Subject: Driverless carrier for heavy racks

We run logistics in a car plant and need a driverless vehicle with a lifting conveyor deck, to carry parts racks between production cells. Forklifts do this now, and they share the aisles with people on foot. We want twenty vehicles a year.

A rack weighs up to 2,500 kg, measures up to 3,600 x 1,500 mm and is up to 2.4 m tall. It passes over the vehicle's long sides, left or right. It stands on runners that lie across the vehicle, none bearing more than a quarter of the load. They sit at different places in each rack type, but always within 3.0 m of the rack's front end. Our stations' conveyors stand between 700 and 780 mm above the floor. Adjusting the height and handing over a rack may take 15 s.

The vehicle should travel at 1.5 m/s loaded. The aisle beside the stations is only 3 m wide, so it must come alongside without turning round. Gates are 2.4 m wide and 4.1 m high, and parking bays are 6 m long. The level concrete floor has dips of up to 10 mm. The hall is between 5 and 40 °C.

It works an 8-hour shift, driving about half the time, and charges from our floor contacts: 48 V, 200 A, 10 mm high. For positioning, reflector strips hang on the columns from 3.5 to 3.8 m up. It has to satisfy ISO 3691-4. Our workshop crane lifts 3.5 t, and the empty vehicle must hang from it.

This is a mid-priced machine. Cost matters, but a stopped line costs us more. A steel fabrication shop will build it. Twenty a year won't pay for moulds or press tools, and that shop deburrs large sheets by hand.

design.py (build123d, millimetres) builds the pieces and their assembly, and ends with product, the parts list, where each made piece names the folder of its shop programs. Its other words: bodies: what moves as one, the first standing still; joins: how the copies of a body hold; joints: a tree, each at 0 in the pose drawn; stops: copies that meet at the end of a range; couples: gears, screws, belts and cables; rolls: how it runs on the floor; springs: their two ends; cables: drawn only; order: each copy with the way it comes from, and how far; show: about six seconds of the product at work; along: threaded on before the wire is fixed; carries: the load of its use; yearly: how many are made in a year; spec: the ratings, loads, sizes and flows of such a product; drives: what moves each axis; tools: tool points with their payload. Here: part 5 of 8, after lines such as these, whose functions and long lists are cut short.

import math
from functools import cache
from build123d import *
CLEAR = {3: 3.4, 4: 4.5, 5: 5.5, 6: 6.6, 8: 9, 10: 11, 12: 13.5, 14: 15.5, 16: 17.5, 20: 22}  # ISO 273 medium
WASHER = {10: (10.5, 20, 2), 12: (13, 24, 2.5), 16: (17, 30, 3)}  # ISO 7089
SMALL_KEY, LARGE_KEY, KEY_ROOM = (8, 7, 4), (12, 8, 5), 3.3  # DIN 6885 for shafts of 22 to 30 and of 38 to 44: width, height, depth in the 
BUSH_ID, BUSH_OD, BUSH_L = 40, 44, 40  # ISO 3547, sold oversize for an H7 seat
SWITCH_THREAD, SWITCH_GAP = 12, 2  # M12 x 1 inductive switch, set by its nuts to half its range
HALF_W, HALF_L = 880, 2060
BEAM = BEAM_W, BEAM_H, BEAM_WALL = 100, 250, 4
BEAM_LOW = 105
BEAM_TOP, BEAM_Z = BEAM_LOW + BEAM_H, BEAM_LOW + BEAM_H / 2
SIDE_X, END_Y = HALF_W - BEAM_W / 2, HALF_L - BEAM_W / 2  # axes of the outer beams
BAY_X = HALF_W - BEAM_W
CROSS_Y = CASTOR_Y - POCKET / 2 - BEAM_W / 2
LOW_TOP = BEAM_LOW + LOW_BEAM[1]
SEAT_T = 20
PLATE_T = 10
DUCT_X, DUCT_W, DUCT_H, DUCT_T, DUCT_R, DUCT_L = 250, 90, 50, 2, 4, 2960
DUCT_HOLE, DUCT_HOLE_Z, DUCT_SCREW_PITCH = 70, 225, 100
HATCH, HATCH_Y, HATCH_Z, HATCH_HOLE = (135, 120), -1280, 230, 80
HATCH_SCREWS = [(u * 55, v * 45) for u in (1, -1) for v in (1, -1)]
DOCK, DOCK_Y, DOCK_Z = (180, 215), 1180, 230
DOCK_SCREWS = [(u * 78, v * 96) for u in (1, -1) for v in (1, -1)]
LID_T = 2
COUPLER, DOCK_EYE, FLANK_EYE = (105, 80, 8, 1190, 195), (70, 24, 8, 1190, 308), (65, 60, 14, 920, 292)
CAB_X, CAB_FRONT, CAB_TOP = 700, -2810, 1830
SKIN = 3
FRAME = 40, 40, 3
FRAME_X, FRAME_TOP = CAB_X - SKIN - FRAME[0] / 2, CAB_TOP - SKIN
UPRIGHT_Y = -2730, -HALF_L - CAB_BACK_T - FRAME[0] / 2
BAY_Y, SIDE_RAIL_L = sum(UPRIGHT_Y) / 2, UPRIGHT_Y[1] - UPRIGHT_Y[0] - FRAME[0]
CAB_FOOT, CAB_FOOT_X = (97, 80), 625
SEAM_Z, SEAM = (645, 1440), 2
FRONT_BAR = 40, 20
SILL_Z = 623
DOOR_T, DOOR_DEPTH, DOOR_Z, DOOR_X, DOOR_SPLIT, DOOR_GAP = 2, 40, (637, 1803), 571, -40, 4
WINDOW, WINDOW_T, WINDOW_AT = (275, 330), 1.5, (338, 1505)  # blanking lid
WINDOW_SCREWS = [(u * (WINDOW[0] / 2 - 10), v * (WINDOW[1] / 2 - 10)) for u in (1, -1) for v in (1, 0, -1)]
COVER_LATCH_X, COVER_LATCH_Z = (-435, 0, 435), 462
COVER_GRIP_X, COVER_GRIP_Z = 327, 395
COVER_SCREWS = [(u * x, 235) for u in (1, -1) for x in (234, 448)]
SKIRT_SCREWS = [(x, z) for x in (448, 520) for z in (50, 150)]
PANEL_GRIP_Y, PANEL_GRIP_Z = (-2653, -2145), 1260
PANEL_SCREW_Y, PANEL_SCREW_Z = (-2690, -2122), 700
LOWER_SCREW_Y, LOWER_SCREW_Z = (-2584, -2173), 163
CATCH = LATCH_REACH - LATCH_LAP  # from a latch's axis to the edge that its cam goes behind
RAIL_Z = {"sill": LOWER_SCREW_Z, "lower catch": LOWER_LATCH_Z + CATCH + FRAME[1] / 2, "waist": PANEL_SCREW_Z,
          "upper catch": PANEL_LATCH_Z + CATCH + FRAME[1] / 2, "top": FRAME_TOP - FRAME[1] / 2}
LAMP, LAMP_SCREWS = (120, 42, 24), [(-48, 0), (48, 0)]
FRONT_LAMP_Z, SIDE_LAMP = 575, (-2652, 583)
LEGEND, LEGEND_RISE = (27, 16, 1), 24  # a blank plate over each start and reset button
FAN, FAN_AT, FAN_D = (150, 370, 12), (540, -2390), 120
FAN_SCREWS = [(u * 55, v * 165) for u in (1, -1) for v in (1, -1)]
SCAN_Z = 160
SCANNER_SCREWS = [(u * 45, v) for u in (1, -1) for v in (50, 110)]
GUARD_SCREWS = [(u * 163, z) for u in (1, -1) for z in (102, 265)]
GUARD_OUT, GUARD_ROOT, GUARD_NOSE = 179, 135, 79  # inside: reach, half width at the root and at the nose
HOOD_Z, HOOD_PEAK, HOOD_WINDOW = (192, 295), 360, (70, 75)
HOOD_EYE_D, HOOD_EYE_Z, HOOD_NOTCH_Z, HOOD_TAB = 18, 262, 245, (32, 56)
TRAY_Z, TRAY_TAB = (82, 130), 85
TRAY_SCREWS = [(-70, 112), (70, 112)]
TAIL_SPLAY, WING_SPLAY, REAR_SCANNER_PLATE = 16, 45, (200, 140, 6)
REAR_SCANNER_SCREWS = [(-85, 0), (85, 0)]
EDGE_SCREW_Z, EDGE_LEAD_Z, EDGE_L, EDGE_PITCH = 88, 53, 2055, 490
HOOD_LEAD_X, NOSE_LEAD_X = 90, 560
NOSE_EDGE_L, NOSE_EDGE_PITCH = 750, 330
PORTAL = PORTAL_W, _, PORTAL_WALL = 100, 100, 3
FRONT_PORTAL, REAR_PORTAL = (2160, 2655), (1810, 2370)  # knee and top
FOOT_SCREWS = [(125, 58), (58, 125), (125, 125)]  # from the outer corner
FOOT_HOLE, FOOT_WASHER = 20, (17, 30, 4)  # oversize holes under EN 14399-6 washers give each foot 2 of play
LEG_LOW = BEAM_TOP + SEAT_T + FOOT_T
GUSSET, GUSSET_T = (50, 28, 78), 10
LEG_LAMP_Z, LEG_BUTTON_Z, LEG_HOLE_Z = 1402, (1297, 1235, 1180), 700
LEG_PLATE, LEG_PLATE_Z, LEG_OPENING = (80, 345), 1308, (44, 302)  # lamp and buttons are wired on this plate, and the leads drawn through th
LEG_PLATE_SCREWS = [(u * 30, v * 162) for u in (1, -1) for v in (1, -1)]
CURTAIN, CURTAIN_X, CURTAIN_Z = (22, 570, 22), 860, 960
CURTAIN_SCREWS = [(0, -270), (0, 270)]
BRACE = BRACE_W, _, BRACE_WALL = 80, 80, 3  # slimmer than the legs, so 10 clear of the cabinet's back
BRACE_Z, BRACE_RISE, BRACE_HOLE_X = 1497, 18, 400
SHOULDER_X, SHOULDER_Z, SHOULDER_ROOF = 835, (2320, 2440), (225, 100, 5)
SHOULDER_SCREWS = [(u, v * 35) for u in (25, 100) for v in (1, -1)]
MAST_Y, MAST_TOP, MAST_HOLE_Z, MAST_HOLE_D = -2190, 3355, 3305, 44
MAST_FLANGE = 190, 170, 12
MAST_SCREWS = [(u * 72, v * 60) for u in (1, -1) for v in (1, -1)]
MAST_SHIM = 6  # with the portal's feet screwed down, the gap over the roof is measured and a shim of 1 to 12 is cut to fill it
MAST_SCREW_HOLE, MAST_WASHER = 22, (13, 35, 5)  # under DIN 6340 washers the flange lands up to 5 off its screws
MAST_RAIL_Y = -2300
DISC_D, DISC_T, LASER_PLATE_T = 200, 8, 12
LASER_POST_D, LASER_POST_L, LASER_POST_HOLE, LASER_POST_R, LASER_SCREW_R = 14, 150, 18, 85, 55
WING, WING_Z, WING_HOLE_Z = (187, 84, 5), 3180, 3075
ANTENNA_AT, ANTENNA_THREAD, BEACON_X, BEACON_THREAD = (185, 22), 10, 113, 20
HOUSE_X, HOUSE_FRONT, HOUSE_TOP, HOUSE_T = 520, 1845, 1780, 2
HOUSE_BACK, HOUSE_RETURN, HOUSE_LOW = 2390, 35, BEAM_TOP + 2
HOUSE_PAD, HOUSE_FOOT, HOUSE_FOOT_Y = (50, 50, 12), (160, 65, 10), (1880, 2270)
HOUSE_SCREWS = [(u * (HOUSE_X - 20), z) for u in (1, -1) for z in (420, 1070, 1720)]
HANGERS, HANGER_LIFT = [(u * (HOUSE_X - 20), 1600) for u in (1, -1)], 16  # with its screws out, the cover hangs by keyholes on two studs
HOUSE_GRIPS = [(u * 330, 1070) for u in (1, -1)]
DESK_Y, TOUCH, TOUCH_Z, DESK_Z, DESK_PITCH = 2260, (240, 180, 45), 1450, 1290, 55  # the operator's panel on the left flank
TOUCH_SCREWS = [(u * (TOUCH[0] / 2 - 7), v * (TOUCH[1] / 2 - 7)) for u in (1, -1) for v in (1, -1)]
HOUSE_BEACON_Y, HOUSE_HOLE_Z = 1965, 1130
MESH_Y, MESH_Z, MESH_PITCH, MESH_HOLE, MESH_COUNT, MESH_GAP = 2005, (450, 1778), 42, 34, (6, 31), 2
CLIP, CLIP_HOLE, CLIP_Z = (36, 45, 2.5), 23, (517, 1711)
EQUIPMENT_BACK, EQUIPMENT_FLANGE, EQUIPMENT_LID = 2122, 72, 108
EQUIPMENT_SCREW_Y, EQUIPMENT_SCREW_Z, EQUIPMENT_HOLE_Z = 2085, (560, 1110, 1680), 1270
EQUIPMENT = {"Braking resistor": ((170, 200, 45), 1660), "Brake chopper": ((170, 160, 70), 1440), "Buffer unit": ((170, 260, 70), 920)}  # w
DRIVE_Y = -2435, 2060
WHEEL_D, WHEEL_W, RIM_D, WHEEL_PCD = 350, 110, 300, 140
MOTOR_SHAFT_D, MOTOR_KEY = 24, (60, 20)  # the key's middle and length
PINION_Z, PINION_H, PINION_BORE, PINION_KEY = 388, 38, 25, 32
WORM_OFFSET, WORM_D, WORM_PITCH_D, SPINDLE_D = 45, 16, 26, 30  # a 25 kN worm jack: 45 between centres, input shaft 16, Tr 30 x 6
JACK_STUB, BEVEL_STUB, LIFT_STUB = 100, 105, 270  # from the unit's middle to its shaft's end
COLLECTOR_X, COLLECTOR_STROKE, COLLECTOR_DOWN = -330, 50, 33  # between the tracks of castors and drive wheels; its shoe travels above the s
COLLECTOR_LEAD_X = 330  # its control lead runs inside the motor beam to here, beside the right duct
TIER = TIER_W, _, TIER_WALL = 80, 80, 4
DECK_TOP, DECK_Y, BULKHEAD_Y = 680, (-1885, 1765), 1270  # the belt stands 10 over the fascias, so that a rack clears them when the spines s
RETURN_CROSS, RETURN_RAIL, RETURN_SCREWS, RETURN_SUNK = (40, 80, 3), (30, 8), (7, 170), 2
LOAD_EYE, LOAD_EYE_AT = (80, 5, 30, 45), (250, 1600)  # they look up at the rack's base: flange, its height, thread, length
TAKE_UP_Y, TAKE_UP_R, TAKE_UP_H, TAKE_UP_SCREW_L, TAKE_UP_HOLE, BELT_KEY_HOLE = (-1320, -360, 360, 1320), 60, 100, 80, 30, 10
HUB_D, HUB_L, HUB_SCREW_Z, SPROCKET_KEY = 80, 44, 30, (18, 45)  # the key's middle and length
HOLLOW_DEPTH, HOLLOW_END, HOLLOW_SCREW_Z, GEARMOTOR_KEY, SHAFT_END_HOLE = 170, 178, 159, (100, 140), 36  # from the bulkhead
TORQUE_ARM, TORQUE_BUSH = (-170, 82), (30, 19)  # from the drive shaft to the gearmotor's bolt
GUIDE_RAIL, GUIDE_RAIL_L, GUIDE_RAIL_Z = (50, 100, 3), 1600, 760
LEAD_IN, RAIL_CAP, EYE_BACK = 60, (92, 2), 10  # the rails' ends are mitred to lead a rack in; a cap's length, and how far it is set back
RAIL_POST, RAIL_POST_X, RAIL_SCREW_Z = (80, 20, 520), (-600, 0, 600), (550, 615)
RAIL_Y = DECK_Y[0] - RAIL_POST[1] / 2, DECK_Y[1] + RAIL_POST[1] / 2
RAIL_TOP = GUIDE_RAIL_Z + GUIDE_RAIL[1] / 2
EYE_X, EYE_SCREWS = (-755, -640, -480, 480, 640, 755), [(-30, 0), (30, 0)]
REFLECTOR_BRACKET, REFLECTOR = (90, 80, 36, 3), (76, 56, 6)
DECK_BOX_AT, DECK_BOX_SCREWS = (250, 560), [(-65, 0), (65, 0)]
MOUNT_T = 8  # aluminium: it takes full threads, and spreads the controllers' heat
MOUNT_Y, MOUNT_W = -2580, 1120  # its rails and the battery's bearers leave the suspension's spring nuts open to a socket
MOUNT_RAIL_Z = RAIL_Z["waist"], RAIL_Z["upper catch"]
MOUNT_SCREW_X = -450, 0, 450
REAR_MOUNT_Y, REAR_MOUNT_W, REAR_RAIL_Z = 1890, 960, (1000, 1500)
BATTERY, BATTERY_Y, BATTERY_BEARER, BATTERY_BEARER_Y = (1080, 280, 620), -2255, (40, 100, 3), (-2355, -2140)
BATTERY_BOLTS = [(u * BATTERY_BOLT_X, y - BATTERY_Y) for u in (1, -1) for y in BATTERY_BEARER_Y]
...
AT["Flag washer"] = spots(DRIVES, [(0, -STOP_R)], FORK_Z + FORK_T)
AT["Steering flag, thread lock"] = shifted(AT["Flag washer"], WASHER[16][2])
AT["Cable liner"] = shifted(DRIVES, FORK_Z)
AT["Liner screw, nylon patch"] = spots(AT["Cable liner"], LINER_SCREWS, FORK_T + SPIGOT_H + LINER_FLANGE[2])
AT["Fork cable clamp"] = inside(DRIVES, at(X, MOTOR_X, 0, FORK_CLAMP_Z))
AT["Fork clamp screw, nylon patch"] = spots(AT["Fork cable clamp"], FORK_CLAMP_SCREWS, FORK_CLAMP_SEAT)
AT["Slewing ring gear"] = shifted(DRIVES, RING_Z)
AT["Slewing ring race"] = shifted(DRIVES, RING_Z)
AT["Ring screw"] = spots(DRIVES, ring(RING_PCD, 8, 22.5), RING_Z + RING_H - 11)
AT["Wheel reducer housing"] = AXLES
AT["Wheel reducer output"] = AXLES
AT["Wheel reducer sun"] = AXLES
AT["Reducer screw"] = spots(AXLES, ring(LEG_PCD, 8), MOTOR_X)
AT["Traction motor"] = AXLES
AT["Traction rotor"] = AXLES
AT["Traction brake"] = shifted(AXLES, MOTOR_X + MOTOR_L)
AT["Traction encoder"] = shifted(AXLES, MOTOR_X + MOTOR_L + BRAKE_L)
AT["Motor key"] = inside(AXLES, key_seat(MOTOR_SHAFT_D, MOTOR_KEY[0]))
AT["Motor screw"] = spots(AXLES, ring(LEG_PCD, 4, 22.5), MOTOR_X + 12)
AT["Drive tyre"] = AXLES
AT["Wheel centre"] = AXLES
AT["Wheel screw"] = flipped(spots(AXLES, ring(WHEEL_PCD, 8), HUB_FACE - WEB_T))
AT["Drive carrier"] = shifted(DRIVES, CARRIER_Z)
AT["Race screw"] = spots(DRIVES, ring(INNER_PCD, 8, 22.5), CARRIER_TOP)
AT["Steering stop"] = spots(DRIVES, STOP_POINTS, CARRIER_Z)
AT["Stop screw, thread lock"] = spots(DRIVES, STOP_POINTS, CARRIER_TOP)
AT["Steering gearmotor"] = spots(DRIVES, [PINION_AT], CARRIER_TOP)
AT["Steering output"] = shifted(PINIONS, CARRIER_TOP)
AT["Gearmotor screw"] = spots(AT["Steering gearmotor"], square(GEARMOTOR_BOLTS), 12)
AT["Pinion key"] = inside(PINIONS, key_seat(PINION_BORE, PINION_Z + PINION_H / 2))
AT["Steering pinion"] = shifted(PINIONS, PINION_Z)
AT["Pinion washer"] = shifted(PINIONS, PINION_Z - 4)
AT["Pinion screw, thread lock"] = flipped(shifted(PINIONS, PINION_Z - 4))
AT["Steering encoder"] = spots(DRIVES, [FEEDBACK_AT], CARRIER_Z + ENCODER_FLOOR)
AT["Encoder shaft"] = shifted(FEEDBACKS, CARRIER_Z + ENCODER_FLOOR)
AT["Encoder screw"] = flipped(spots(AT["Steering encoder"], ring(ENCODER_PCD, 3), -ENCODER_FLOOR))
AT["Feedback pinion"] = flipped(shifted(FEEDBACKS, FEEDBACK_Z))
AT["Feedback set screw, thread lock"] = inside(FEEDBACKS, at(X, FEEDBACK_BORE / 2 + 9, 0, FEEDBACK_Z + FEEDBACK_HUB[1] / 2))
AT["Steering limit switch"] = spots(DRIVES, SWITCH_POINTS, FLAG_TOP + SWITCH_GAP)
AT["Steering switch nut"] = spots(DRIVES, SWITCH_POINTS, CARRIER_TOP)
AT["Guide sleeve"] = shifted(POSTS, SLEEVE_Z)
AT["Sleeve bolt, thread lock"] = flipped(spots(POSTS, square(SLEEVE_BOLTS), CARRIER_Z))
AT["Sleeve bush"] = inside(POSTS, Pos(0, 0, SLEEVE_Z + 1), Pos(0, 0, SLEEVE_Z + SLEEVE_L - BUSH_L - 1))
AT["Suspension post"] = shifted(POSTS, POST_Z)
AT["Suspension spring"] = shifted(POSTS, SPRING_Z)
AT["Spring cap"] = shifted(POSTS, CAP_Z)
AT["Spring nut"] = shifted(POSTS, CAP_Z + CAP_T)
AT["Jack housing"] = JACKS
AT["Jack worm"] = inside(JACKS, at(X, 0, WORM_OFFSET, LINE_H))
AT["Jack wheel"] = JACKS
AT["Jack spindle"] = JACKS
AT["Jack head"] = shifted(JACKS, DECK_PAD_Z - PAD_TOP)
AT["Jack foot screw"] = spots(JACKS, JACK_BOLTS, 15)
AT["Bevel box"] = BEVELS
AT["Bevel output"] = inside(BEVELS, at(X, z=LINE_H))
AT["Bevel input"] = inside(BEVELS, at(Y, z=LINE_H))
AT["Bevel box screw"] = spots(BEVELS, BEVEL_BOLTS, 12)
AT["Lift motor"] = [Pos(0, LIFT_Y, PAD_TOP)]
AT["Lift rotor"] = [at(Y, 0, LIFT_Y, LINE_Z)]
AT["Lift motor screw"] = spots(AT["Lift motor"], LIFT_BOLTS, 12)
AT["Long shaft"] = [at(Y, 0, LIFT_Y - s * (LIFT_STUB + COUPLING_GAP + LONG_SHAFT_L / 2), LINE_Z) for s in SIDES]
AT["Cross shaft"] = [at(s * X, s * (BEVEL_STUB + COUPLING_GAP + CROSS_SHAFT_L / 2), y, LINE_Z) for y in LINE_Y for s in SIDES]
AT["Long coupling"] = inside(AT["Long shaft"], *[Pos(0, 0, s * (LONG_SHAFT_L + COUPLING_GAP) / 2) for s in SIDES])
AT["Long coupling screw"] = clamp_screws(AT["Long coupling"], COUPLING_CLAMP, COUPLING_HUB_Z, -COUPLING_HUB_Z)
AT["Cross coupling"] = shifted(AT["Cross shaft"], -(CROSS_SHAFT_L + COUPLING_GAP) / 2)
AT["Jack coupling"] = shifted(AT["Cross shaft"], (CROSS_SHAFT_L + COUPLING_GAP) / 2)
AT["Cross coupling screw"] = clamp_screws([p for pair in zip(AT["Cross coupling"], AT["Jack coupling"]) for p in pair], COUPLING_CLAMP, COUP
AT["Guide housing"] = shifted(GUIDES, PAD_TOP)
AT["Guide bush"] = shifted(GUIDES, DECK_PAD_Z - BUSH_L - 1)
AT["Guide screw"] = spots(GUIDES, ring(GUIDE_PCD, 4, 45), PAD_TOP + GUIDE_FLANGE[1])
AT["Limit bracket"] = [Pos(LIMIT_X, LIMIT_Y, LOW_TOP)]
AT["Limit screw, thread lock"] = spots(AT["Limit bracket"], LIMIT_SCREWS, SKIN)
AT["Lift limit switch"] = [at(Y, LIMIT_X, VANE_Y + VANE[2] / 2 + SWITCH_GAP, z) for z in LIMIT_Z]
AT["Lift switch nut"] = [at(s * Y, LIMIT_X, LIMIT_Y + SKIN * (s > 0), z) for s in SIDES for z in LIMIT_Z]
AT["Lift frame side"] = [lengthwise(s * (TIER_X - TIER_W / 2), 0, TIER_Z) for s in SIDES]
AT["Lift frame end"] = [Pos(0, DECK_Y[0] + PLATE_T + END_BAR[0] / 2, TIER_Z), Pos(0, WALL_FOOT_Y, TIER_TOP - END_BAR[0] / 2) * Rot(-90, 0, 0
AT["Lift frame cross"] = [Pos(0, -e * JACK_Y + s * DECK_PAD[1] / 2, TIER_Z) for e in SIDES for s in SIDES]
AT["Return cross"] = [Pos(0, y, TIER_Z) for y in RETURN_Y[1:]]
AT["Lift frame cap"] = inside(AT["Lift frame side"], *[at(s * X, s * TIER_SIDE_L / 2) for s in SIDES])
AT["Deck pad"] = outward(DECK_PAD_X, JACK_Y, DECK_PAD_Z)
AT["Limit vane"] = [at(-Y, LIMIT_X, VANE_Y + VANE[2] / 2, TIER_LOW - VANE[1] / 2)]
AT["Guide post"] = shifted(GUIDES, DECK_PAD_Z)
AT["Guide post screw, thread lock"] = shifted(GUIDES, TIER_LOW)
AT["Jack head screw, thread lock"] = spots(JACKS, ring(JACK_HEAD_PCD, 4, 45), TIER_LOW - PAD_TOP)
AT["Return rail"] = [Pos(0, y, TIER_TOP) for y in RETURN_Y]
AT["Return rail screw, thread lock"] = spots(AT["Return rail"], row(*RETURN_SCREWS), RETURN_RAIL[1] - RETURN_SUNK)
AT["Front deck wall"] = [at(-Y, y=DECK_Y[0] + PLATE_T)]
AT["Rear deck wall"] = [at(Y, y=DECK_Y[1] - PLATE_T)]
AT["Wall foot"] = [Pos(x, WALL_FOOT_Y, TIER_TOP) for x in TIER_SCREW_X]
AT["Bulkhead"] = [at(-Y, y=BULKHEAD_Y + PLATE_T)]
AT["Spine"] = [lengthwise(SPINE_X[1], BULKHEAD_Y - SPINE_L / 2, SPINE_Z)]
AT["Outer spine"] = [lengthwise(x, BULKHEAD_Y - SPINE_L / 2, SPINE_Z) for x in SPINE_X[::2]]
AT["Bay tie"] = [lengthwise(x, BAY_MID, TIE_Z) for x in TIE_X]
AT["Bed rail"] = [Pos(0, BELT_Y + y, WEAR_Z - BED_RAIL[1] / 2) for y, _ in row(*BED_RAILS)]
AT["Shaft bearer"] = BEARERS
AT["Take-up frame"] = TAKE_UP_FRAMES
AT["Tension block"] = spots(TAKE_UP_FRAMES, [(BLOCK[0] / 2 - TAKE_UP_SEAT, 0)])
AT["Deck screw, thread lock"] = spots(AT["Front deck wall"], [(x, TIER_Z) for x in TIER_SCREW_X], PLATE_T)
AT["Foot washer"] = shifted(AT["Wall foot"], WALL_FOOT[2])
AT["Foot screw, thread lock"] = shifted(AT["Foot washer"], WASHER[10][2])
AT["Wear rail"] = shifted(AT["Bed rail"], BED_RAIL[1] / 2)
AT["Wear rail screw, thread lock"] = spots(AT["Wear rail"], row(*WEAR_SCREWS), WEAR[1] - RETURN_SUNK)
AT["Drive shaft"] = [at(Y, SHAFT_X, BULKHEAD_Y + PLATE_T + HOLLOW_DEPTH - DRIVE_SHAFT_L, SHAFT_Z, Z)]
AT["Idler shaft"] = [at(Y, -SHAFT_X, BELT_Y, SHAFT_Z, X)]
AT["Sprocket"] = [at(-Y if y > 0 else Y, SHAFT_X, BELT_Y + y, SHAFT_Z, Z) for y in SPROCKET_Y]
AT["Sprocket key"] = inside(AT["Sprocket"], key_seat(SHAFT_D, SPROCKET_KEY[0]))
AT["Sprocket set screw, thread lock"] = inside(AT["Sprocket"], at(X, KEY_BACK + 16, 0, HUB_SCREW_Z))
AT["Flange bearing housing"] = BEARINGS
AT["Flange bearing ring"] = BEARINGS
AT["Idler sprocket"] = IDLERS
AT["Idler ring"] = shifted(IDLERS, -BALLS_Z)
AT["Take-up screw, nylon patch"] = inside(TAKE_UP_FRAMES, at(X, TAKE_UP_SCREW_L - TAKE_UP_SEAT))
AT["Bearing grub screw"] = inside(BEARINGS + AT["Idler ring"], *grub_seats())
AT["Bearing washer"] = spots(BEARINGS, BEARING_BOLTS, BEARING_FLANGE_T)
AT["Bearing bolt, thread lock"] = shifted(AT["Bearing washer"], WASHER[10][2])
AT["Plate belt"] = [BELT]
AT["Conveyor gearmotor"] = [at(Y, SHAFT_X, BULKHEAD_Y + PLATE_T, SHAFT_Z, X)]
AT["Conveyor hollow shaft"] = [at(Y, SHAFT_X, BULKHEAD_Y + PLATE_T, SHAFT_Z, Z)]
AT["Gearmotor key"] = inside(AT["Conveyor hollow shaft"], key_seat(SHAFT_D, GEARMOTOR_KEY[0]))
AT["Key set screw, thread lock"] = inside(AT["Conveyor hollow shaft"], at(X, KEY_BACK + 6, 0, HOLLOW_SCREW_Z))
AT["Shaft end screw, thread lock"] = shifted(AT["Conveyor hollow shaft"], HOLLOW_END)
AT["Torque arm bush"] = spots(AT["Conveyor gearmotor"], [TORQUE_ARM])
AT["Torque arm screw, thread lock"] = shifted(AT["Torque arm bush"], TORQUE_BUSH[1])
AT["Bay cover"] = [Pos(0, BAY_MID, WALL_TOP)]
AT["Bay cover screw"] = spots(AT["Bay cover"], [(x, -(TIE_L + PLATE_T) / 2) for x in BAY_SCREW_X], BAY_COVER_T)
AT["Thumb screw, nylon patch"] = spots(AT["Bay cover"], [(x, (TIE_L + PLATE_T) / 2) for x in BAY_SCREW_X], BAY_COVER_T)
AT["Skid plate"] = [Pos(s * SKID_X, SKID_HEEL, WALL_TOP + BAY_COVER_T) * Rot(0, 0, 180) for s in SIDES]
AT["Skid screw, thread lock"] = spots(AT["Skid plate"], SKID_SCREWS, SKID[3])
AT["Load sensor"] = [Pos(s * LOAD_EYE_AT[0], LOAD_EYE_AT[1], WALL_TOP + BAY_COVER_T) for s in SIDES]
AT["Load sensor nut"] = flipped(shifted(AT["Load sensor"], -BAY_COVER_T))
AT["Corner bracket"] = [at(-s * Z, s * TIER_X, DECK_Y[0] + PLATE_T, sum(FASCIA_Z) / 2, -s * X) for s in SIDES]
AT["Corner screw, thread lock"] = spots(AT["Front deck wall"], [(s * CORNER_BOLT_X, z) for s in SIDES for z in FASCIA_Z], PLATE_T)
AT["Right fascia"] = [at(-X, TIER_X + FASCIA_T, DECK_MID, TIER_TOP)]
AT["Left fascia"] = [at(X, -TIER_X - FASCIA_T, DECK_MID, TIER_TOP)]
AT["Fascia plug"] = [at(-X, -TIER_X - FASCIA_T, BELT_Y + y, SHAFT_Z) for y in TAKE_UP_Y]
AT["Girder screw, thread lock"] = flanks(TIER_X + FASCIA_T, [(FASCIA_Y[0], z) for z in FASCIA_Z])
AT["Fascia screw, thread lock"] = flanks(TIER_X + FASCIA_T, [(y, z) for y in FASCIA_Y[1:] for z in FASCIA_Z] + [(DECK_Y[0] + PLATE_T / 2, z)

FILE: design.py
AT["Front guide rail"] = [Pos(0, RAIL_Y[0], GUIDE_RAIL_Z)]
AT["Rear guide rail"] = [Pos(0, RAIL_Y[1], GUIDE_RAIL_Z) * Rot(0, 0, 180)]
AT["Guide rail cap"] = inside(AT["Front guide rail"] + AT["Rear guide rail"], *[at(Vector(s, tan(LEAD_IN)).normalized(), s * GUIDE_RAIL_L / 2) * Pos(-s * RAIL_CAP[1], 0) for s in SIDES])
AT["Rail post"] = [at(-s * Y, x, y, RAIL_POST[2]) for s, y in zip(SIDES, DECK_Y) for x in RAIL_POST_X]
AT["Rail screw"] = spots(AT["Rail post"], [(0, z - RAIL_POST[2]) for z in RAIL_SCREW_Z], RAIL_POST[1])
AT["Photocell"] = [Pos(x, RAIL_Y[0] - EYE_BACK, RAIL_TOP) for x in EYE_X]
AT["Photocell screw"] = spots(AT["Photocell"], EYE_SCREWS, 5)
AT["Reflector bracket"] = [Pos(x, RAIL_Y[1] + EYE_BACK - REFLECTOR_BRACKET[2] / 2, RAIL_TOP) for x in EYE_X]
AT["Reflector screw"] = spots(AT["Reflector bracket"], about([(0, REFLECTOR_BRACKET[2] / 2)], EYE_SCREWS), REFLECTOR_BRACKET[3])
AT["Reflector"] = inside(AT["Reflector bracket"], at(-Y, z=REFLECTOR_BRACKET[1] / 2 + 6))
AT["Deck sensor box"] = spots(AT["Front deck wall"], [DECK_BOX_AT], PLATE_T)
AT["Sensor box screw"] = spots(AT["Deck sensor box"], DECK_BOX_SCREWS, 5)
# cabinet
AT["Cabinet foot"] = [Pos(s * (CAB_X - SKIN - CAB_FOOT[0] / 2), y, BEAM_LOW) * Rot(0, 0, 90 - 90 * s) for s in SIDES for y in cabinet_feet()]
AT["Cabinet screw, thread lock"] = [Pos(s * CAB_FOOT_X, y, BEAM_LOW + PLATE_T) for s in SIDES for y in cabinet_feet()]
AT["Upright"] = [at(s * X, s * FRAME_X, y, FRAME_TOP - UPRIGHT_L / 2, Z) for s in SIDES for y in UPRIGHT_Y]
AT["Side rail"] = [at(s * X, s * FRAME_X, BAY_Y, RAIL_Z[k], Y) for s in SIDES for k in ("lower catch", "upper catch", "top")]
AT["Waist rail"] = [at(s * X, s * FRAME_X, BAY_Y, RAIL_Z["waist"], Y) for s in SIDES]
AT["Sill rail"] = [at(s * X, s * FRAME_X, BAY_Y, RAIL_Z["sill"], Y) for s in SIDES]
AT["Cross rail"] = [at(-Y, 0, MOUNT_Y + FRAME[0] / 2, z) for z in MOUNT_RAIL_Z] + [at(-Z, 0, y, RAIL_Z["top"]) for y in (MAST_RAIL_Y, UPRIGHT_Y[1])] + [at(-Y, 0, UPRIGHT_Y[1], RAIL_Z["lower catch"])]
AT["Battery bearer"] = [Pos(0, y, BATTERY_Z - BATTERY_BEARER[1] / 2) for y in BATTERY_BEARER_Y]
AT["Mast seat"] = [Pos(0, MAST_Y, FRAME_TOP - MAST_FLANGE[2])]
AT["Lower corner"] = [at(-X, CAB_X, CAB_FRONT, SEAM_Z[0] - SEAM / 2, Y), at(X, -CAB_X, CAB_FRONT, BEAM_LOW + 1, Y)]
AT["Right button corner"] = [at(-X, CAB_X, CAB_FRONT, SEAM_Z[0] + SEAM / 2, Y)]
AT["Left button corner"] = [at(X, -CAB_X, CAB_FRONT, SEAM_Z[0] + SEAM / 2, Y)]
AT["Right cheek"] = [at(-X, CAB_X, CAB_FRONT, SEAM_Z[1] + SEAM / 2, Y)]
AT["Left cheek"] = [at(X, -CAB_X, CAB_FRONT, SEAM_Z[1] + SEAM / 2, Y)]
AT["Front bar"] = [Pos(0, CAB_FRONT + SKIN + FRONT_BAR[0] / 2, z) for z in (COVER_LATCH_Z + CATCH + FRONT_BAR[1] / 2, SILL_Z, FRAME_TOP - FRONT_BAR[1] / 2)]
AT["Strike"] = [at(Y, DOOR_SPLIT / 4, CAB_FRONT + DOOR_DEPTH, z) for z in (SILL_Z + (FRONT_BAR[1] + strike_height()) / 2, FRAME_TOP - FRONT_BAR[1] - strike_height() / 2)]
AT["Cabinet back"] = [at(-Y, 0, -HALF_L, BEAM_TOP + SEAM)]
AT["Cabinet roof"] = [Pos(0, (CAB_FRONT - HALF_L) / 2, FRAME_TOP)]
AT["Roof fan"] = [Pos(*FAN_AT, CAB_TOP)]
AT["Fan rivet nut"] = spots(AT["Roof fan"], FAN_SCREWS)
AT["Fan screw"] = spots(AT["Roof fan"], FAN_SCREWS, 5)
# doors and covers
AT["Left door"] = [DOORS]
AT["Right door"] = [DOORS]
AT["Door pivot"] = PIVOTS[::2]
AT["Top door pivot"] = PIVOTS[1::2]
AT["Door washer"] = PIVOTS[::2]
AT["Window lid"] = spots(FRONT, [WINDOW_AT])
AT["Window nut"] = flipped(spots(AT["Window lid"], WINDOW_SCREWS, -DOOR_T))
AT["Window screw"] = spots(AT["Window lid"], WINDOW_SCREWS, WINDOW_T)
AT["Door latch"] = DOOR_LOCKS
AT["Door latch cam"] = DOOR_LOCKS
AT["Door latch nut"] = flipped(shifted(DOOR_LOCKS, -DOOR_T))
AT["Front cover"] = shifted([FRONT], -SKIN)
AT["Outer skirt"] = [FRONT * Pos(0, 0, -SKIN), FRONT * Rot(0, 180, 0)]
AT["Front screw"] = spots(FRONT, COVER_SCREWS + [(s * x, z) for s in SIDES for x, z in SKIRT_SCREWS])
AT["Side panel"] = FLANK_SHEETS
AT["Side cover"] = FLANK_SHEETS
AT["Panel rivet nut"] = flanks(CAB_X - SKIN, [(y, PANEL_SCREW_Z) for y in PANEL_SCREW_Y] + [(y, LOWER_SCREW_Z) for y in LOWER_SCREW_Y])
AT["Panel screw"] = shifted(AT["Panel rivet nut"], SKIN)
AT["Panel latch"] = PANEL_LOCKS
AT["Panel latch cam"] = PANEL_LOCKS
AT["Panel latch nut"] = flipped(shifted(PANEL_LOCKS, -SKIN))
AT["Recessed grip"] = upright(flanks(CAB_X, [(y, PANEL_GRIP_Z) for y in PANEL_GRIP_Y])) + spots(FRONT, [(s * COVER_GRIP_X, COVER_GRIP_Z) for s in SIDES])
# scanners and edges
AT["Guard back"] = shifted([FRONT], -SKIN)
AT["Hood wall"] = [at(Y, 0, CAB_FRONT - GUARD_OUT - SKIN, sum(HOOD_Z) / 2, X)]
AT["Sensor tab"] = spots(FRONT, [(0, HOOD_EYE_Z - (HOOD_TAB[1] - HOOD_TAB[0]) / 2)], GUARD_OUT - SKIN)
AT["Hood roof"] = [at(Vector(0, HOOD_Z[1] - HOOD_PEAK, GUARD_OUT).normalized(), 0, CAB_FRONT - GUARD_OUT, HOOD_Z[1], X)]
AT["Hood facet"] = both_hands(facet_plane()[0], SKIN)
AT["Guard tray"] = [Pos(0, CAB_FRONT, TRAY_Z[0])]
AT["Tray rivet nut"] = flipped(spots(FRONT, TRAY_SCREWS))
AT["Tray screw"] = shifted(AT["Tray rivet nut"], SKIN)
AT["Guard screw"] = spots(FRONT, GUARD_SCREWS)
AT["Safety scanner"] = spots(FRONT, [(0, SCAN_Z)]) + spots(REAR_SCANNERS, [(0, SCAN_Z - BEAM_Z)], REAR_SCANNER_PLATE[2])
AT["Scanner screw"] = flipped(spots(AT["Safety scanner"][0], SCANNER_SCREWS, -SKIN))
AT["Hood sensor"] = spots(FRONT, [(0, HOOD_EYE_Z)], GUARD_OUT)
AT["Hood sensor nut"] = flipped(shifted(AT["Hood sensor"], -SKIN))
AT["Scanner plate"] = REAR_SCANNERS
AT["Rear scanner screw"] = flipped(spots(REAR_SCANNERS, about([(0, SCAN_Z - BEAM_Z)], SCANNER_SCREWS)))
AT["Scanner rivet nut"] = spots(REAR_SCANNERS, REAR_SCANNER_SCREWS)
AT["Scanner plate screw"] = spots(REAR_SCANNERS, REAR_SCANNER_SCREWS, REAR_SCANNER_PLATE[2])
AT["Side edge rail"] = SIDE_EDGES
AT["Side safety edge"] = SIDE_EDGES
AT["Nose edge rail"] = NOSE_EDGES
AT["Nose safety edge"] = NOSE_EDGES
AT["Edge screw"] = spots(SIDE_EDGES, row(5, EDGE_PITCH), 4) + spots(NOSE_EDGES, row(3, NOSE_EDGE_PITCH), 4)
AT["Service hatch"] = flanks(HALF_W, [(HATCH_Y, HATCH_Z)])
AT["Docking plate"] = [at(X, x, DOCK_Y, DOCK_Z) for x in (HALF_W, -HALF_W - LID_T)]
AT["Flank screw"] = flanks(HALF_W + LID_T, about([(HATCH_Y, HATCH_Z)], HATCH_SCREWS) + about([(DOCK_Y, DOCK_Z)], DOCK_SCREWS))
AT["Data coupler"] = flanks(HALF_W, [COUPLER[3:]])
AT["Docking sensor"] = flanks(HALF_W, [DOCK_EYE[3:]])
AT["Station sensor"] = flanks(HALF_W, [FLANK_EYE[3:]])
AT["Sensor screw"] = flanks(HALF_W + 4, [p for w, _, _, y, z in (COUPLER, DOCK_EYE, FLANK_EYE) for p in about([(y, z)], row(2, w - 16))])
# portals and mast
AT["Portal foot"] = shifted(CORNERS, BEAM_TOP + SEAT_T)
AT["Portal washer"] = spots(CORNERS, FOOT_SCREWS, LEG_LOW)
AT["Portal screw, thread lock"] = shifted(AT["Portal washer"], FOOT_WASHER[2])
AT["Gusset"] = inside(CORNERS, at(-Y, PORTAL_W, GUSSET_T + 2, LEG_LOW), at(X, 2, PORTAL_W, LEG_LOW))
AT["Front right leg"] = [leg_place(FRONT_PORTAL, -END_Y, 1)]
AT["Front left leg"] = [leg_place(FRONT_PORTAL, -END_Y, -1)]
AT["Rear right leg"] = [leg_place(REAR_PORTAL, END_Y, 1)]
AT["Rear left leg"] = [leg_place(REAR_PORTAL, END_Y, -1)]
AT["Front shoulder"] = shoulder_places(FRONT_PORTAL, -END_Y)
AT["Rear shoulder"] = shoulder_places(REAR_PORTAL, END_Y)
AT["Front top bar"] = [at(Y, 0, -END_Y, portal_axis(FRONT_PORTAL)[1], -X)]
AT["Rear top bar"] = [at(Y, 0, END_Y, portal_axis(REAR_PORTAL)[1], -X)]
AT["Right brace"] = [brace_place(1)]
AT["Left brace"] = [brace_place(-1)]
AT["Shoulder web"] = inside(SHOULDERS, *[at(-Y, y=s * 37.5 + SHOULDER_ROOF[2] / 2) for s in SIDES])
AT["Shoulder roof"] = SHOULDERS
AT["Shoulder scanner"] = SHOULDERS
AT["Shoulder screw, thread lock"] = spots(SHOULDERS, SHOULDER_SCREWS, SHOULDER_ROOF[2])
AT["Mast"] = [at(Y, 0, MAST_Y, MAST_LOW + MAST_L / 2, Z)]
AT["Mast strut"] = [lengthwise(0, -HALF_L - STRUT_L / 2, portal_axis(FRONT_PORTAL)[1])]
AT["Mast flange"] = shifted([MAST], CAB_TOP + MAST_SHIM)
AT["Mast shim"] = shifted([MAST], CAB_TOP)
AT["Mast washer"] = spots(MAST, MAST_SCREWS, MAST_LOW)
AT["Mast screw, thread lock"] = shifted(AT["Mast washer"], MAST_WASHER[2])
AT["Mast disc"] = shifted([MAST], MAST_TOP - DISC_T)
AT["Right mast wing"] = shifted([MAST], WING_Z)
AT["Left mast wing"] = [MAST * Pos(0, 0, WING_Z + WING[2]) * Rot(0, 180, 0)]
AT["Laser post"] = spots(MAST, ring(2 * LASER_POST_R, 3, 30), MAST_TOP)
AT["Laser plate"] = shifted([MAST], LASER_Z - LASER_PLATE_T)
AT["Lower post screw"] = flipped(shifted(AT["Laser post"], -DISC_T))
AT["Upper post screw"] = shifted(AT["Laser post"], LASER_POST_L + LASER_PLATE_T)
AT["Navigation laser"] = shifted([MAST], LASER_Z)
AT["Navigation laser head"] = shifted([MAST], LASER_Z + 100)
AT["Laser screw"] = flipped(spots(AT["Laser plate"], ring(2 * LASER_SCREW_R, 3, 90)))
AT["Antenna"] = spots(MAST, [(s * ANTENNA_AT[0], ANTENNA_AT[1]) for s in SIDES], WING_Z + WING[2])
AT["Beacon"] = [MAST * Pos(BEACON_X, 0, WING_Z + WING[2]), Pos(0, HOUSE_BEACON_Y, HOUSE_TOP)]

AT["Beacon nut"] = [at(-Z, BEACON_X, MAST_Y, WING_Z), at(-Z, 0, HOUSE_BEACON_Y, HOUSE_TOP - HOUSE_T)]
AT["Antenna nut"] = flipped(shifted(AT["Antenna"], -WING[2]))
AT["Grommet"] = LEAD_HOLES
AT["Mast plug"] = [at(-Y, 0, MAST_Y - PORTAL_W / 2, MAST_HOLE_Z)]
AT["Light curtain"] = [at(e * Y, s * CURTAIN_X, -e * (HALF_L - PORTAL_W), CURTAIN_Z) for e in SIDES for s in SIDES]
AT["Curtain screw"] = spots(AT["Light curtain"], CURTAIN_SCREWS, 5)
# lamps and buttons
AT["Marker lamp"] = spots(FRONT, [(0, FRONT_LAMP_Z)]) + flanks(CAB_X, [SIDE_LAMP]) + upright(on_legs(LEG_LAMP_Z))
AT["Lamp screw"] = spots(AT["Marker lamp"], LAMP_SCREWS, 4)
AT["Leg plate"] = on_legs(LEG_PLATE_Z, 0)
AT["Leg plate screw"] = spots(AT["Leg plate"], LEG_PLATE_SCREWS, SKIN)
AT["Emergency stop button"] = buttons(0)
AT["Emergency stop button head"] = buttons(0)
AT["Start button"] = buttons(1)
AT["Start button head"] = buttons(1)
AT["Reset button"] = buttons(2)
AT["Reset button head"] = buttons(2)
AT["Button nut"] = flipped(shifted([p for places in zip(*map(buttons, range(3))) for p in places], -SKIN))
AT["Legend plate"] = spots(buttons(1) + buttons(2), [(0, LEGEND_RISE)])
# rear housing
AT["Rear wall"] = [at(Y, 0, HOUSE_FRONT, (HOUSE_TOP - HOUSE_T + HOUSE_LOW) / 2, X)]
AT["Rear roof"] = [Pos(0, (HOUSE_FRONT + HOUSE_BACK) / 2, HOUSE_TOP - HOUSE_T)]
AT["Housing foot"] = [Pos(s * (HOUSE_X - HOUSE_T - HOUSE_FOOT[0] / 2), y, BEAM_TOP + HOUSE_PAD[2]) * Rot(0, 0, 90 - 90 * s) for s in SIDES for y in HOUSE_FOOT_Y]
AT["Housing screw, thread lock"] = shifted(AT["Housing pad"], HOUSE_PAD[2] + HOUSE_FOOT[2])
AT["Housing rail"] = [at(Y, 0, REAR_MOUNT_Y - FRAME[0] / 2, z) for z in REAR_RAIL_Z]
AT["Rear cover"] = [at(Y, y=HOUSE_BACK)]
AT["Cover rivet nut"] = spots(AT["Rear cover"], HOUSE_SCREWS + HANGERS)
AT["Rear cover screw"] = spots(AT["Rear cover"], HOUSE_SCREWS, LID_T)
AT["Cover stud, thread lock"] = spots(AT["Rear cover"], HANGERS)
AT["Rear grip"] = spots(AT["Rear cover"], HOUSE_GRIPS, LID_T)
AT["Touch panel"] = [at(-X, -HOUSE_X, DESK_Y, TOUCH_Z)]
AT["Touch panel nut"] = flipped(spots(AT["Touch panel"], TOUCH_SCREWS, -HOUSE_T))
AT["Touch panel screw"] = spots(AT["Touch panel"], TOUCH_SCREWS, UNIT_BASE)
AT["Mode key switch"] = [DESK_PLACES[0]]
AT["Brake release switch"] = [DESK_PLACES[1]]
AT["Pendant socket"] = [DESK_PLACES[2]]
AT["Buzzer"] = [DESK_PLACES[3]]
AT["Desk nut"] = flipped(shifted(DESK_PLACES, -HOUSE_T))
AT["Mesh guard"] = [at(Y, s * (BAY_X + HOUSE_X) / 2, MESH_Y, sum(MESH_Z) / 2) for s in SIDES]
AT["Mesh clip"] = CLIPS
AT["Clip rivet nut"] = spots(CLIPS, [(0, CLIP_HOLE)])
AT["Clip screw"] = spots(CLIPS, [(0, CLIP_HOLE)], CLIP[2])
AT["Mesh rivet nut"] = inside(CLIPS, at(-Y, z=CLIP_HOLE))
AT["Mesh screw"] = shifted(AT["Mesh rivet nut"], SKIN)
AT["Right equipment tray"], AT["Left equipment tray"] = [[at(-Y, s * EQUIPMENT_MID[0], EQUIPMENT_BACK, EQUIPMENT_MID[1])] for s in SIDES]
AT["Braking resistor"] = EQUIPMENT_PLACES["Braking resistor"]
AT["Brake chopper"] = EQUIPMENT_PLACES["Brake chopper"]
AT["Buffer unit"] = EQUIPMENT_PLACES["Buffer unit"]
AT["Equipment rivet nut"] = [p for k in range(2) for name in EQUIPMENT for p in spots(AT[name][k], equipment_screws(name))]
AT["Equipment screw, nylon patch"] = shifted(AT["Equipment rivet nut"], UNIT_BASE)
AT["Flank rivet nut"] = [at(-s * X, s * HOUSE_X, EQUIPMENT_SCREW_Y, z) for s in SIDES for z in EQUIPMENT_SCREW_Z]
AT["Equipment tray screw"] = shifted(AT["Flank rivet nut"], HOUSE_T)
AT["Equipment bush"] = [at(-s * X, s * (HOUSE_X - HOUSE_T), EQUIPMENT_SCREW_Y, EQUIPMENT_HOLE_Z) for s in SIDES]
# electrics
AT["Battery tray"] = [Pos(0, BATTERY_Y, BATTERY_Z)]
AT["Battery"] = [Pos(0, BATTERY_Y, BATTERY_Z + SKIN)]
AT["Battery screw, thread lock"] = spots(AT["Battery"], BATTERY_BOLTS, 8)
AT["Battery rivet nut"] = spots(AT["Battery tray"], BATTERY_BOLTS)
AT["Front mounting plate"] = shifted(MOUNTS[:1], -MOUNT_T)
AT["Rear mounting plate"] = shifted(MOUNTS[1:], -MOUNT_T)
AT["Mounting rivet nut"] = [p for m, zs in zip(MOUNTS, (MOUNT_RAIL_Z, REAR_RAIL_Z)) for p in spots(m, [(x, z) for z in zs for x in MOUNT_SCREW_X], -MOUNT_T)]
AT["Mounting screw"] = shifted(AT["Mounting rivet nut"], MOUNT_T)
AT["Battery isolator"] = unit_places("Battery isolator")
AT["Main fuse"] = unit_places("Main fuse")
AT["Control fuse"] = unit_places("Control fuse")
AT["Main contactor"] = unit_places("Main contactor")
AT["Precharge relay"] = unit_places("Precharge relay")
AT["Precharge resistor"] = unit_places("Precharge resistor")
AT["Charge fuse"] = unit_places("Charge fuse")
AT["Charge contactor"] = unit_places("Charge contactor")
AT["Power distributor"] = unit_places("Power distributor")
AT["Converter"] = unit_places("Converter")
AT["Large motor controller"] = unit_places("Large motor controller")
AT["Small motor controller"] = unit_places("Small motor controller")
AT["Vehicle computer"] = unit_places("Vehicle computer")
AT["Remote safety module"] = unit_places("Remote safety module")
AT["Radio"] = unit_places("Radio")
AT["Unit screw, nylon patch"] = [p for k in (0, 1) for name, unit in UNITS.items() for p in spots(MOUNTS[k], about(unit[1 + k], unit_screws(name)), UNIT_BASE)]
AT["Control rail"] = spots(MOUNTS[0], [DIN_RAIL_AT])
AT["Control rail screw"] = spots(AT["Control rail"], DIN_SCREWS, 1)
AT["Safety controller"] = spots(MOUNTS[0], [(WAY_X[0], DIN_RAIL_AT[1])])
AT["Terminal row"] = spots(MOUNTS[0], [(x, DIN_RAIL_AT[1]) for x in WAY_X[1:3]])
AT["Board spacer"] = spots(BOARDS, BOARD_HOLES, -SPACER_L)
AT["IO board"] = BOARDS
AT["Board screw"] = spots(BOARDS, BOARD_HOLES, BOARD_T)
# cable bushes and clamps
AT["Duct bush"] = [at(e * Y, s * DUCT_X, y + e * BEAM_W / 2, DUCT_HOLE_Z) for y in (-END_Y, -CROSS_Y, CROSS_Y) for e in SIDES for s in SIDES]
AT["Collector bush"] = [Pos(x, 0, LOW_TOP) for x in (COLLECTOR_X, COLLECTOR_LEAD_X)]
AT["Nose bush"] = [Pos(s * NOSE_LEAD_X, DRIVE_Y[0], BEAM_LOW) for s in SIDES]
AT["Brace bush"] = [at(-Y, s * BRACE_HOLE_X, -END_Y - BRACE_W / 2, BRACE_HOLE_Z) for s in SIDES]
AT["Mast bush"] = [at(Y, 0, MAST_Y + PORTAL_W / 2, MAST_HOLE_Z)]
AT["Loom bush"] = LOOM_HOLES
AT["Housing bush"] = flanks(HOUSE_X, [(LOOM_Y, HOUSE_HOLE_Z)])
AT["Rail bush"] = [at(-Z, DECK_BOX_AT[0], RAIL_Y[0], RAIL_TOP - GUIDE_RAIL[1])]
AT["Slot bush"] = spots(MOUNTS[0], [(x, z) for z in WAY_Z for x in WAY_X])
AT["Large cable clamp"] = [places[0] for places in CABLE_CLAMPS]
AT["Small cable clamp"] = [places[1] for places in CABLE_CLAMPS]
AT["Conveyor cable clamp"] = [CABLE_CLAMPS[1][2]]
AT["Encoder cable clamp"] = [places[-1] for places in CABLE_CLAMPS]
AT["Clamp screw"] = shifted([p for places in CABLE_CLAMPS for p in places], CLAMP_H + 3)

if __name__ == "__main__":
    assembly = Compound(children=[
        *[place * make_side_beam(1) for place in AT["Right side beam"]],  # Right side beam
        *[place * make_side_beam(-1) for place in AT["Left side beam"]],  # Left side beam
        *[place * make_front_beam() for place in AT["Front beam"]],  # Front beam
        *[place * make_corner_beam() for place in AT["Corner beam"]],  # Corner beam
        *[place * make_cross_beam() for place in AT["Cross beam"]],  # Cross beam
        *[place * make_pocket_beam() for place in AT["Pocket beam"]],  # Pocket beam
        *[place * make_nose_beam() for place in AT["Nose beam"]],  # Nose beam
        *[place * make_tail_beam() for place in AT["Tail beam"]],  # Tail beam
        *[place * make_jack_beam() for place in AT["Jack beam"]],  # Jack beam
        *[place * make_motor_beam() for place in AT["Motor beam"]],  # Motor beam
        *[place * make_castor_seat() for place in AT["Castor seat"]],  # Castor seat
        *[place * make_jack_pad() for place in AT["Jack pad"]],  # Jack pad
        *[place * make_bevel_pad() for place in AT["Bevel pad"]],  # Bevel pad
        *[place * make_motor_pad() for place in AT["Motor pad"]],  # Motor pad
        *[place * make_post_pad() for place in AT["Post pad"]],  # Post pad
        *[place * make_portal_pad() for place in AT["Portal pad"]],  # Portal pad
        *[place * make_housing_pad() for place in AT["Housing pad"]],  # Housing pad
        *[place * make_nose_plate() for place in AT["Nose plate"]],  # Nose plate
        *[place * make_bumper_plate() for place in AT["Bumper plate"]],  # Bumper plate
        *[place * make_tail_plate() for place in AT["Tail plate"]],  # Tail plate
        *[place * make_edge_angle() for place in AT["Edge angle"]],  # Edge angle
        *[place * make_nose_bar() for place in AT["Nose bar"]],  # Nose bar
        *[place * make_inner_skirt() for place in AT["Inner skirt"]],  # Inner skirt
        *[place * make_hoist_bar() for place in AT["Hoist bar"]],  # Hoist bar
        *[place * make_jacking_block(BEAM_LOW - PLATE_T) for place in AT["Nose jacking block"]],  # Nose jacking block
        *[place * make_jacking_block(BEAM_LOW) for place in AT["Tail jacking block"]],  # Tail jacking block
        *[place * make_lead_tray() for place in AT["Lead tray"]],  # Lead tray
        *[place * make_castor_plate() for place in AT["Castor plate"]],  # Castor plate
        *[place * make_castor_fork() for place in AT["Castor fork"]],  # Castor fork
        *[place * make_castor_wheel() for place in AT["Castor wheel"]],  # Castor wheel
        *[place * make_bolt(16, 30) for place in AT["Castor bolt, thread lock"]],  # Castor bolt, thread lock
        *[place * make_cable_duct() for place in AT["Cable duct"]],  # Cable duct
        *[place * make_button_screw(5, 8) for place in AT["Duct screw"]],  # Duct screw
        *[place * make_collector() for place in AT["Charging collector"]],  # Charging collector
        *[place * make_collector_shoe() for place in AT["Collector shoe"]],  # Collector shoe
        *[place * make_rivet_nut(8) for place in AT["Collector rivet nut"]],  # Collector rivet nut
        *[place * make_cap_screw(8, 30) for place in AT["Collector screw, thread lock"]],  # Collector screw, thread lock
        *[place * make_fork_plate() for place in AT["Fork plate"]],  # Fork plate
        *[place * make_fork_leg() for place in AT["Fork leg"]],  # Fork leg
        *[place * make_fork_rib() for place in AT["Fork rib"]],  # Fork rib
        *[place * make_ring(*WASHER[16]) for place in AT["Flag washer"]],  # Flag washer
        *[place * make_bolt(16, 30) for place in AT["Steering flag, thread lock"]],  # Steering flag, thread lock
        *[place * make_cable_liner() for place in AT["Cable liner"]],  # Cable liner
        *[place * make_button_screw(5, 12) for place in AT["Liner screw, nylon patch"]],  # Liner screw, nylon patch
        *[place * make_fork_clamp() for place in AT["Fork cable clamp"]],  # Fork cable clamp
        *[place * make_cap_screw(4, 30) for place in AT["Fork clamp screw, nylon patch"]],  # Fork clamp screw, nylon patch
        *[place * make_slewing_gear() for place in AT["Slewing ring gear"]],  # Slewing ring gear
        *[place * make_slewing_race() for place in AT["Slewing ring race"]],  # Slewing ring race
        *[place * make_cap_screw(10, 45) for place in AT["Ring screw"]],  # Ring screw
        *[place * make_reducer_housing() for place in AT["Wheel reducer housing"]],  # Wheel reducer housing
        *[place * make_reducer_output() for place in AT["Wheel reducer output"]],  # Wheel reducer output
        *[place * make_reducer_sun() for place in AT["Wheel reducer sun"]],  # Wheel reducer sun
        *[place * make_cap_screw(10, 35) for place in AT["Reducer screw"]],  # Reducer screw
        *[place * make_traction_motor() for place in AT["Traction motor"]],  # Traction motor
        *[place * make_traction_rotor() for place in AT["Traction rotor"]],  # Traction rotor
        *[place * make_traction_brake() for place in AT["Traction brake"]],  # Traction brake
        *[place * make_traction_encoder() for place in AT["Traction encoder"]],  # Traction encoder
        *[place * make_key(MOTOR_KEY[1]) for place in AT["Motor key"]],  # Motor key
        *[place * make_cap_screw(10, 30) for place in AT["Motor screw"]],  # Motor screw
        *[place * make_tyre(WHEEL_D, RIM_D, WHEEL_W) for place in AT["Drive tyre"]],  # Drive tyre
        *[place * make_wheel_centre() for place in AT["Wheel centre"]],  # Wheel centre
        *[place * make_cap_screw(12, 45) for place in AT["Wheel screw"]],  # Wheel screw
        *[place * make_carrier() for place in AT["Drive carrier"]],  # Drive carrier
        *[place * make_cap_screw(10, 45) for place in AT["Race screw"]],  # Race screw
        *[place * make_steering_stop() for place in AT["Steering stop"]],  # Steering stop
        *[place * make_cap_screw(16, 50) for place in AT["Stop screw, thread lock"]],  # Stop screw, thread lock
        *[place * make_steering_gearmotor() for place in AT["Steering gearmotor"]],  # Steering gearmotor
        *[place * make_steering_output() for place in AT["Steering output"]],  # Steering output
        *[place * make_cap_screw(8, 25) for place in AT["Gearmotor screw"]],  # Gearmotor screw
        *[place * make_key(PINION_KEY) for place in AT["Pinion key"]],  # Pinion key
        *[place * make_steering_pinion() for place in AT["Steering pinion"]],  # Steering pinion
        *[place * make_ring(CLEAR[8], 36, 4) for place in AT["Pinion washer"]],  # Pinion washer
        *[place * make_cap_screw(8, 16) for place in AT["Pinion screw, thread lock"]],  # Pinion screw, thread lock
        *[place * make_steering_encoder() for place in AT["Steering encoder"]],  # Steering encoder
        *[place * make_encoder_shaft() for place in AT["Encoder shaft"]],  # Encoder shaft
        *[place * make_cap_screw(4, 12) for place in AT["Encoder screw"]],  # Encoder screw
        *[place * make_feedback_pinion() for place in AT["Feedback pinion"]],  # Feedback pinion
        *[place * make_set_screw(4, 10) for place in AT["Feedback set screw, thread lock"]],  # Feedback set screw, thread lock
        *[place * make_proximity_switch() for place in AT["Steering limit switch"]],  # Steering limit switch
        *[place * make_nut(SWITCH_THREAD, 17, 4) for place in AT["Steering switch nut"]],  # Steering switch nut
        *[place * make_guide_sleeve() for place in AT["Guide sleeve"]],  # Guide sleeve
        *[place * make_bolt(8, 35) for place in AT["Sleeve bolt, thread lock"]],  # Sleeve bolt, thread lock
        *[place * make_ring(BUSH_ID, BUSH_OD, BUSH_L) for place in AT["Sleeve bush"]],  # Sleeve bush
        *[place * make_suspension_post() for place in AT["Suspension post"]],  # Suspension post
        *[place * make_suspension_spring() for place in AT["Suspension spring"]],  # Suspension spring
        *[place * make_spring_cap() for place in AT["Spring cap"]],  # Spring cap
        *[place * make_lock_nut(20) for place in AT["Spring nut"]],  # Spring nut
        *[place * make_jack_housing() for place in AT["Jack housing"]],  # Jack housing
        *[place * make_jack_worm() for place in AT["Jack worm"]],  # Jack worm
        *[place * make_jack_wheel() for place in AT["Jack wheel"]],  # Jack wheel
        *[place * make_jack_screw() for place in AT["Jack spindle"]],  # Jack spindle
        *[place * make_jack_head() for place in AT["Jack head"]],  # Jack head
        *[place * make_cap_screw(10, 25) for place in AT["Jack foot screw"]],  # Jack foot screw
        *[place * make_bevel_housing() for place in AT["Bevel box"]],  # Bevel box
        *[place * make_bevel_gear(-BEVEL_STUB) for place in AT["Bevel output"]],  # Bevel output
        *[place * make_bevel_gear(20) for place in AT["Bevel input"]],  # Bevel input
        *[place * make_cap_screw(10, 25) for place in AT["Bevel box screw"]],  # Bevel box screw
        *[place * make_lift_motor() for place in AT["Lift motor"]],  # Lift motor
        *[place * make_lift_rotor() for place in AT["Lift rotor"]],  # Lift rotor
        *[place * make_cap_screw(10, 25) for place in AT["Lift motor screw"]],  # Lift motor screw
        *[place * make_line_shaft(LONG_SHAFT_L) for place in AT["Long shaft"]],  # Long shaft
        *[place * make_line_shaft(CROSS_SHAFT_L) for place in AT["Cross shaft"]],  # Cross shaft
        *[place * make_coupling() for place in AT["Long coupling"]],  # Long coupling
        *[place * make_cap_screw(6, 20) for place in AT["Long coupling screw"]],  # Long coupling screw
        *[place * make_coupling() for place in AT["Cross coupling"]],  # Cross coupling
        *[place * make_coupling(WORM_D) for place in AT["Jack coupling"]],  # Jack coupling
        *[place * make_cap_screw(6, 20) for place in AT["Cross coupling screw"]],  # Cross coupling screw
        *[place * make_guide_housing() for place in AT["Guide housing"]],  # Guide housing
        *[place * make_guide_bush() for place in AT["Guide bush"]],  # Guide bush
        *[place * make_cap_screw(8, 25) for place in AT["Guide screw"]],  # Guide screw
        *[place * make_limit_bracket() for place in AT["Limit bracket"]],  # Limit bracket
        *[place * make_button_screw(5, 8) for place in AT["Limit screw, thread lock"]],  # Limit screw, thread lock
        *[place * make_proximity_switch() for place in AT["Lift limit switch"]],  # Lift limit switch
        *[place * make_nut(SWITCH_THREAD, 17, 4) for place in AT["Lift switch nut"]],  # Lift switch nut
        *[place * make_tier_side() for place in AT["Lift frame side"]],  # Lift frame side
        *[place * make_tier_end() for place in AT["Lift frame end"]],  # Lift frame end
        *[place * make_tier_cross(TIER) for place in AT["Lift frame cross"]],  # Lift frame cross
        *[place * make_tier_cross(RETURN_CROSS) for place in AT["Return cross"]],  # Return cross
        *[place * make_tier_cap() for place in AT["Lift frame cap"]],  # Lift frame cap
        *[place * make_deck_pad() for place in AT["Deck pad"]],  # Deck pad
        *[place * make_vane() for place in AT["Limit vane"]],  # Limit vane
        *[place * make_guide_post() for place in AT["Guide post"]],  # Guide post
        *[place * make_cap_screw(16, 40) for place in AT["Guide post screw, thread lock"]],  # Guide post screw, thread lock
        *[place * make_cap_screw(8, 25) for place in AT["Jack head screw, thread lock"]],  # Jack head screw, thread lock
        *[place * make_return_rail() for place in AT["Return rail"]],  # Return rail
        *[place * make_sunk_screw(4, 10) for place in AT["Return rail screw, thread lock"]],  # Return rail screw, thread lock
        *[place * make_deck_end(True) for place in AT["Front deck wall"]],  # Front deck wall
        *[place * make_deck_end(False) for place in AT["Rear deck wall"]],  # Rear deck wall
        *[place * make_wall_foot() for place in AT["Wall foot"]],  # Wall foot
        *[place * make_bulkhead() for place in AT["Bulkhead"]],  # Bulkhead
        *[place * make_spine() for place in AT["Spine"]],  # Spine
        *[place * make_outer_spine() for place in AT["Outer spine"]],  # Outer spine
        *[place * make_bay_tie() for place in AT["Bay tie"]],  # Bay tie
        *[place * make_bed_rail() for place in AT["Bed rail"]],  # Bed rail
        *[place * make_shaft_bearer() for place in AT["Shaft bearer"]],  # Shaft bearer
        *[place * make_take_up_frame() for place in AT["Take-up frame"]],  # Take-up frame
        *[place * make_tension_block() for place in AT["Tension block"]],  # Tension block
        *[place * make_cap_screw(10, 20) for place in AT["Deck screw, thread lock"]],  # Deck screw, thread lock
        *[place * make_ring(*WASHER[10]) for place in AT["Foot washer"]],  # Foot washer
        *[place * make_cap_screw(10, 25) for place in AT["Foot screw, thread lock"]],  # Foot screw, thread lock
        *[place * make_wear_rail() for place in AT["Wear rail"]],  # Wear rail
        *[place * make_sunk_screw(4, 10) for place in AT["Wear rail screw, thread lock"]],  # Wear rail screw, thread lock
        *[place * make_drive_shaft() for place in AT["Drive shaft"]],  # Drive shaft
        *[place * make_idler_shaft() for place in AT["Idler shaft"]],  # Idler shaft
        *[place * make_sprocket() for place in AT["Sprocket"]],  # Sprocket
        *[place * make_key(SPROCKET_KEY[1], LARGE_KEY) for place in AT["Sprocket key"]],  # Sprocket key
        *[place * make_set_screw(8, 16) for place in AT["Sprocket set screw, thread lock"]],  # Sprocket set screw, thread lock
        *[place * make_bearing_housing() for place in AT["Flange bearing housing"]],  # Flange bearing housing
        *[place * make_bearing_ring() for place in AT["Flange bearing ring"]],  # Flange bearing ring
        *[place * make_idler_sprocket() for place in AT["Idler sprocket"]],  # Idler sprocket
        *[place * make_bearing_ring() for place in AT["Idler ring"]],  # Idler ring
        *[place * make_set_screw(12, TAKE_UP_SCREW_L) for place in AT["Take-up screw, nylon patch"]],  # Take-up screw, nylon patch
        *[place * make_set_screw(6, 6) for place in AT["Bearing grub screw"]],  # Bearing grub screw
        *[place * make_ring(*WASHER[10]) for place in AT["Bearing washer"]],  # Bearing washer
        *[place * make_bolt(10, 30) for place in AT["Bearing bolt, thread lock"]],  # Bearing bolt, thread lock
        *[place * make_plate_belt() for place in AT["Plate belt"]],  # Plate belt
        *[place * make_conveyor_gearmotor() for place in AT["Conveyor gearmotor"]],  # Conveyor gearmotor
        *[place * make_hollow_shaft() for place in AT["Conveyor hollow shaft"]],  # Conveyor hollow shaft
        *[place * make_key(GEARMOTOR_KEY[1], LARGE_KEY) for place in AT["Gearmotor key"]],  # Gearmotor key
        *[place * make_set_screw(6, 6) for place in AT["Key set screw, thread lock"]],  # Key set screw, thread lock
        *[place * make_cap_screw(12, 30) for place in AT["Shaft end screw, thread lock"]],  # Shaft end screw, thread lock
        *[place * make_ring(12.2, *TORQUE_BUSH) for place in AT["Torque arm bush"]],  # Torque arm bush
        *[place * make_cap_screw(12, 30) for place in AT["Torque arm screw, thread lock"]],  # Torque arm screw, thread lock
        *[place * make_bay_cover() for place in AT["Bay cover"]],  # Bay cover
        *[place * make_button_screw(5, 12) for place in AT["Bay cover screw"]],  # Bay cover screw
        *[place * make_thumb_screw() for place in AT["Thumb screw, nylon patch"]],  # Thumb screw, nylon patch
        *[place * make_skid_plate() for place in AT["Skid plate"]],  # Skid plate
        *[place * make_sunk_screw(4, 10) for place in AT["Skid screw, thread lock"]],  # Skid screw, thread lock
        *[place * make_load_sensor() for place in AT["Load sensor"]],  # Load sensor
        *[place * make_nut(LOAD_EYE[2], 36, 5) for place in AT["Load sensor nut"]],  # Load sensor nut
        *[place * make_corner_bracket() for place in AT["Corner bracket"]],  # Corner bracket
        *[place * make_cap_screw(10, 20) for place in AT["Corner screw, thread lock"]],  # Corner screw, thread lock
        *[place * make_fascia(1) for place in AT["Right fascia"]],  # Right fascia
        *[place * make_fascia(-1) for place in AT["Left fascia"]],  # Left fascia
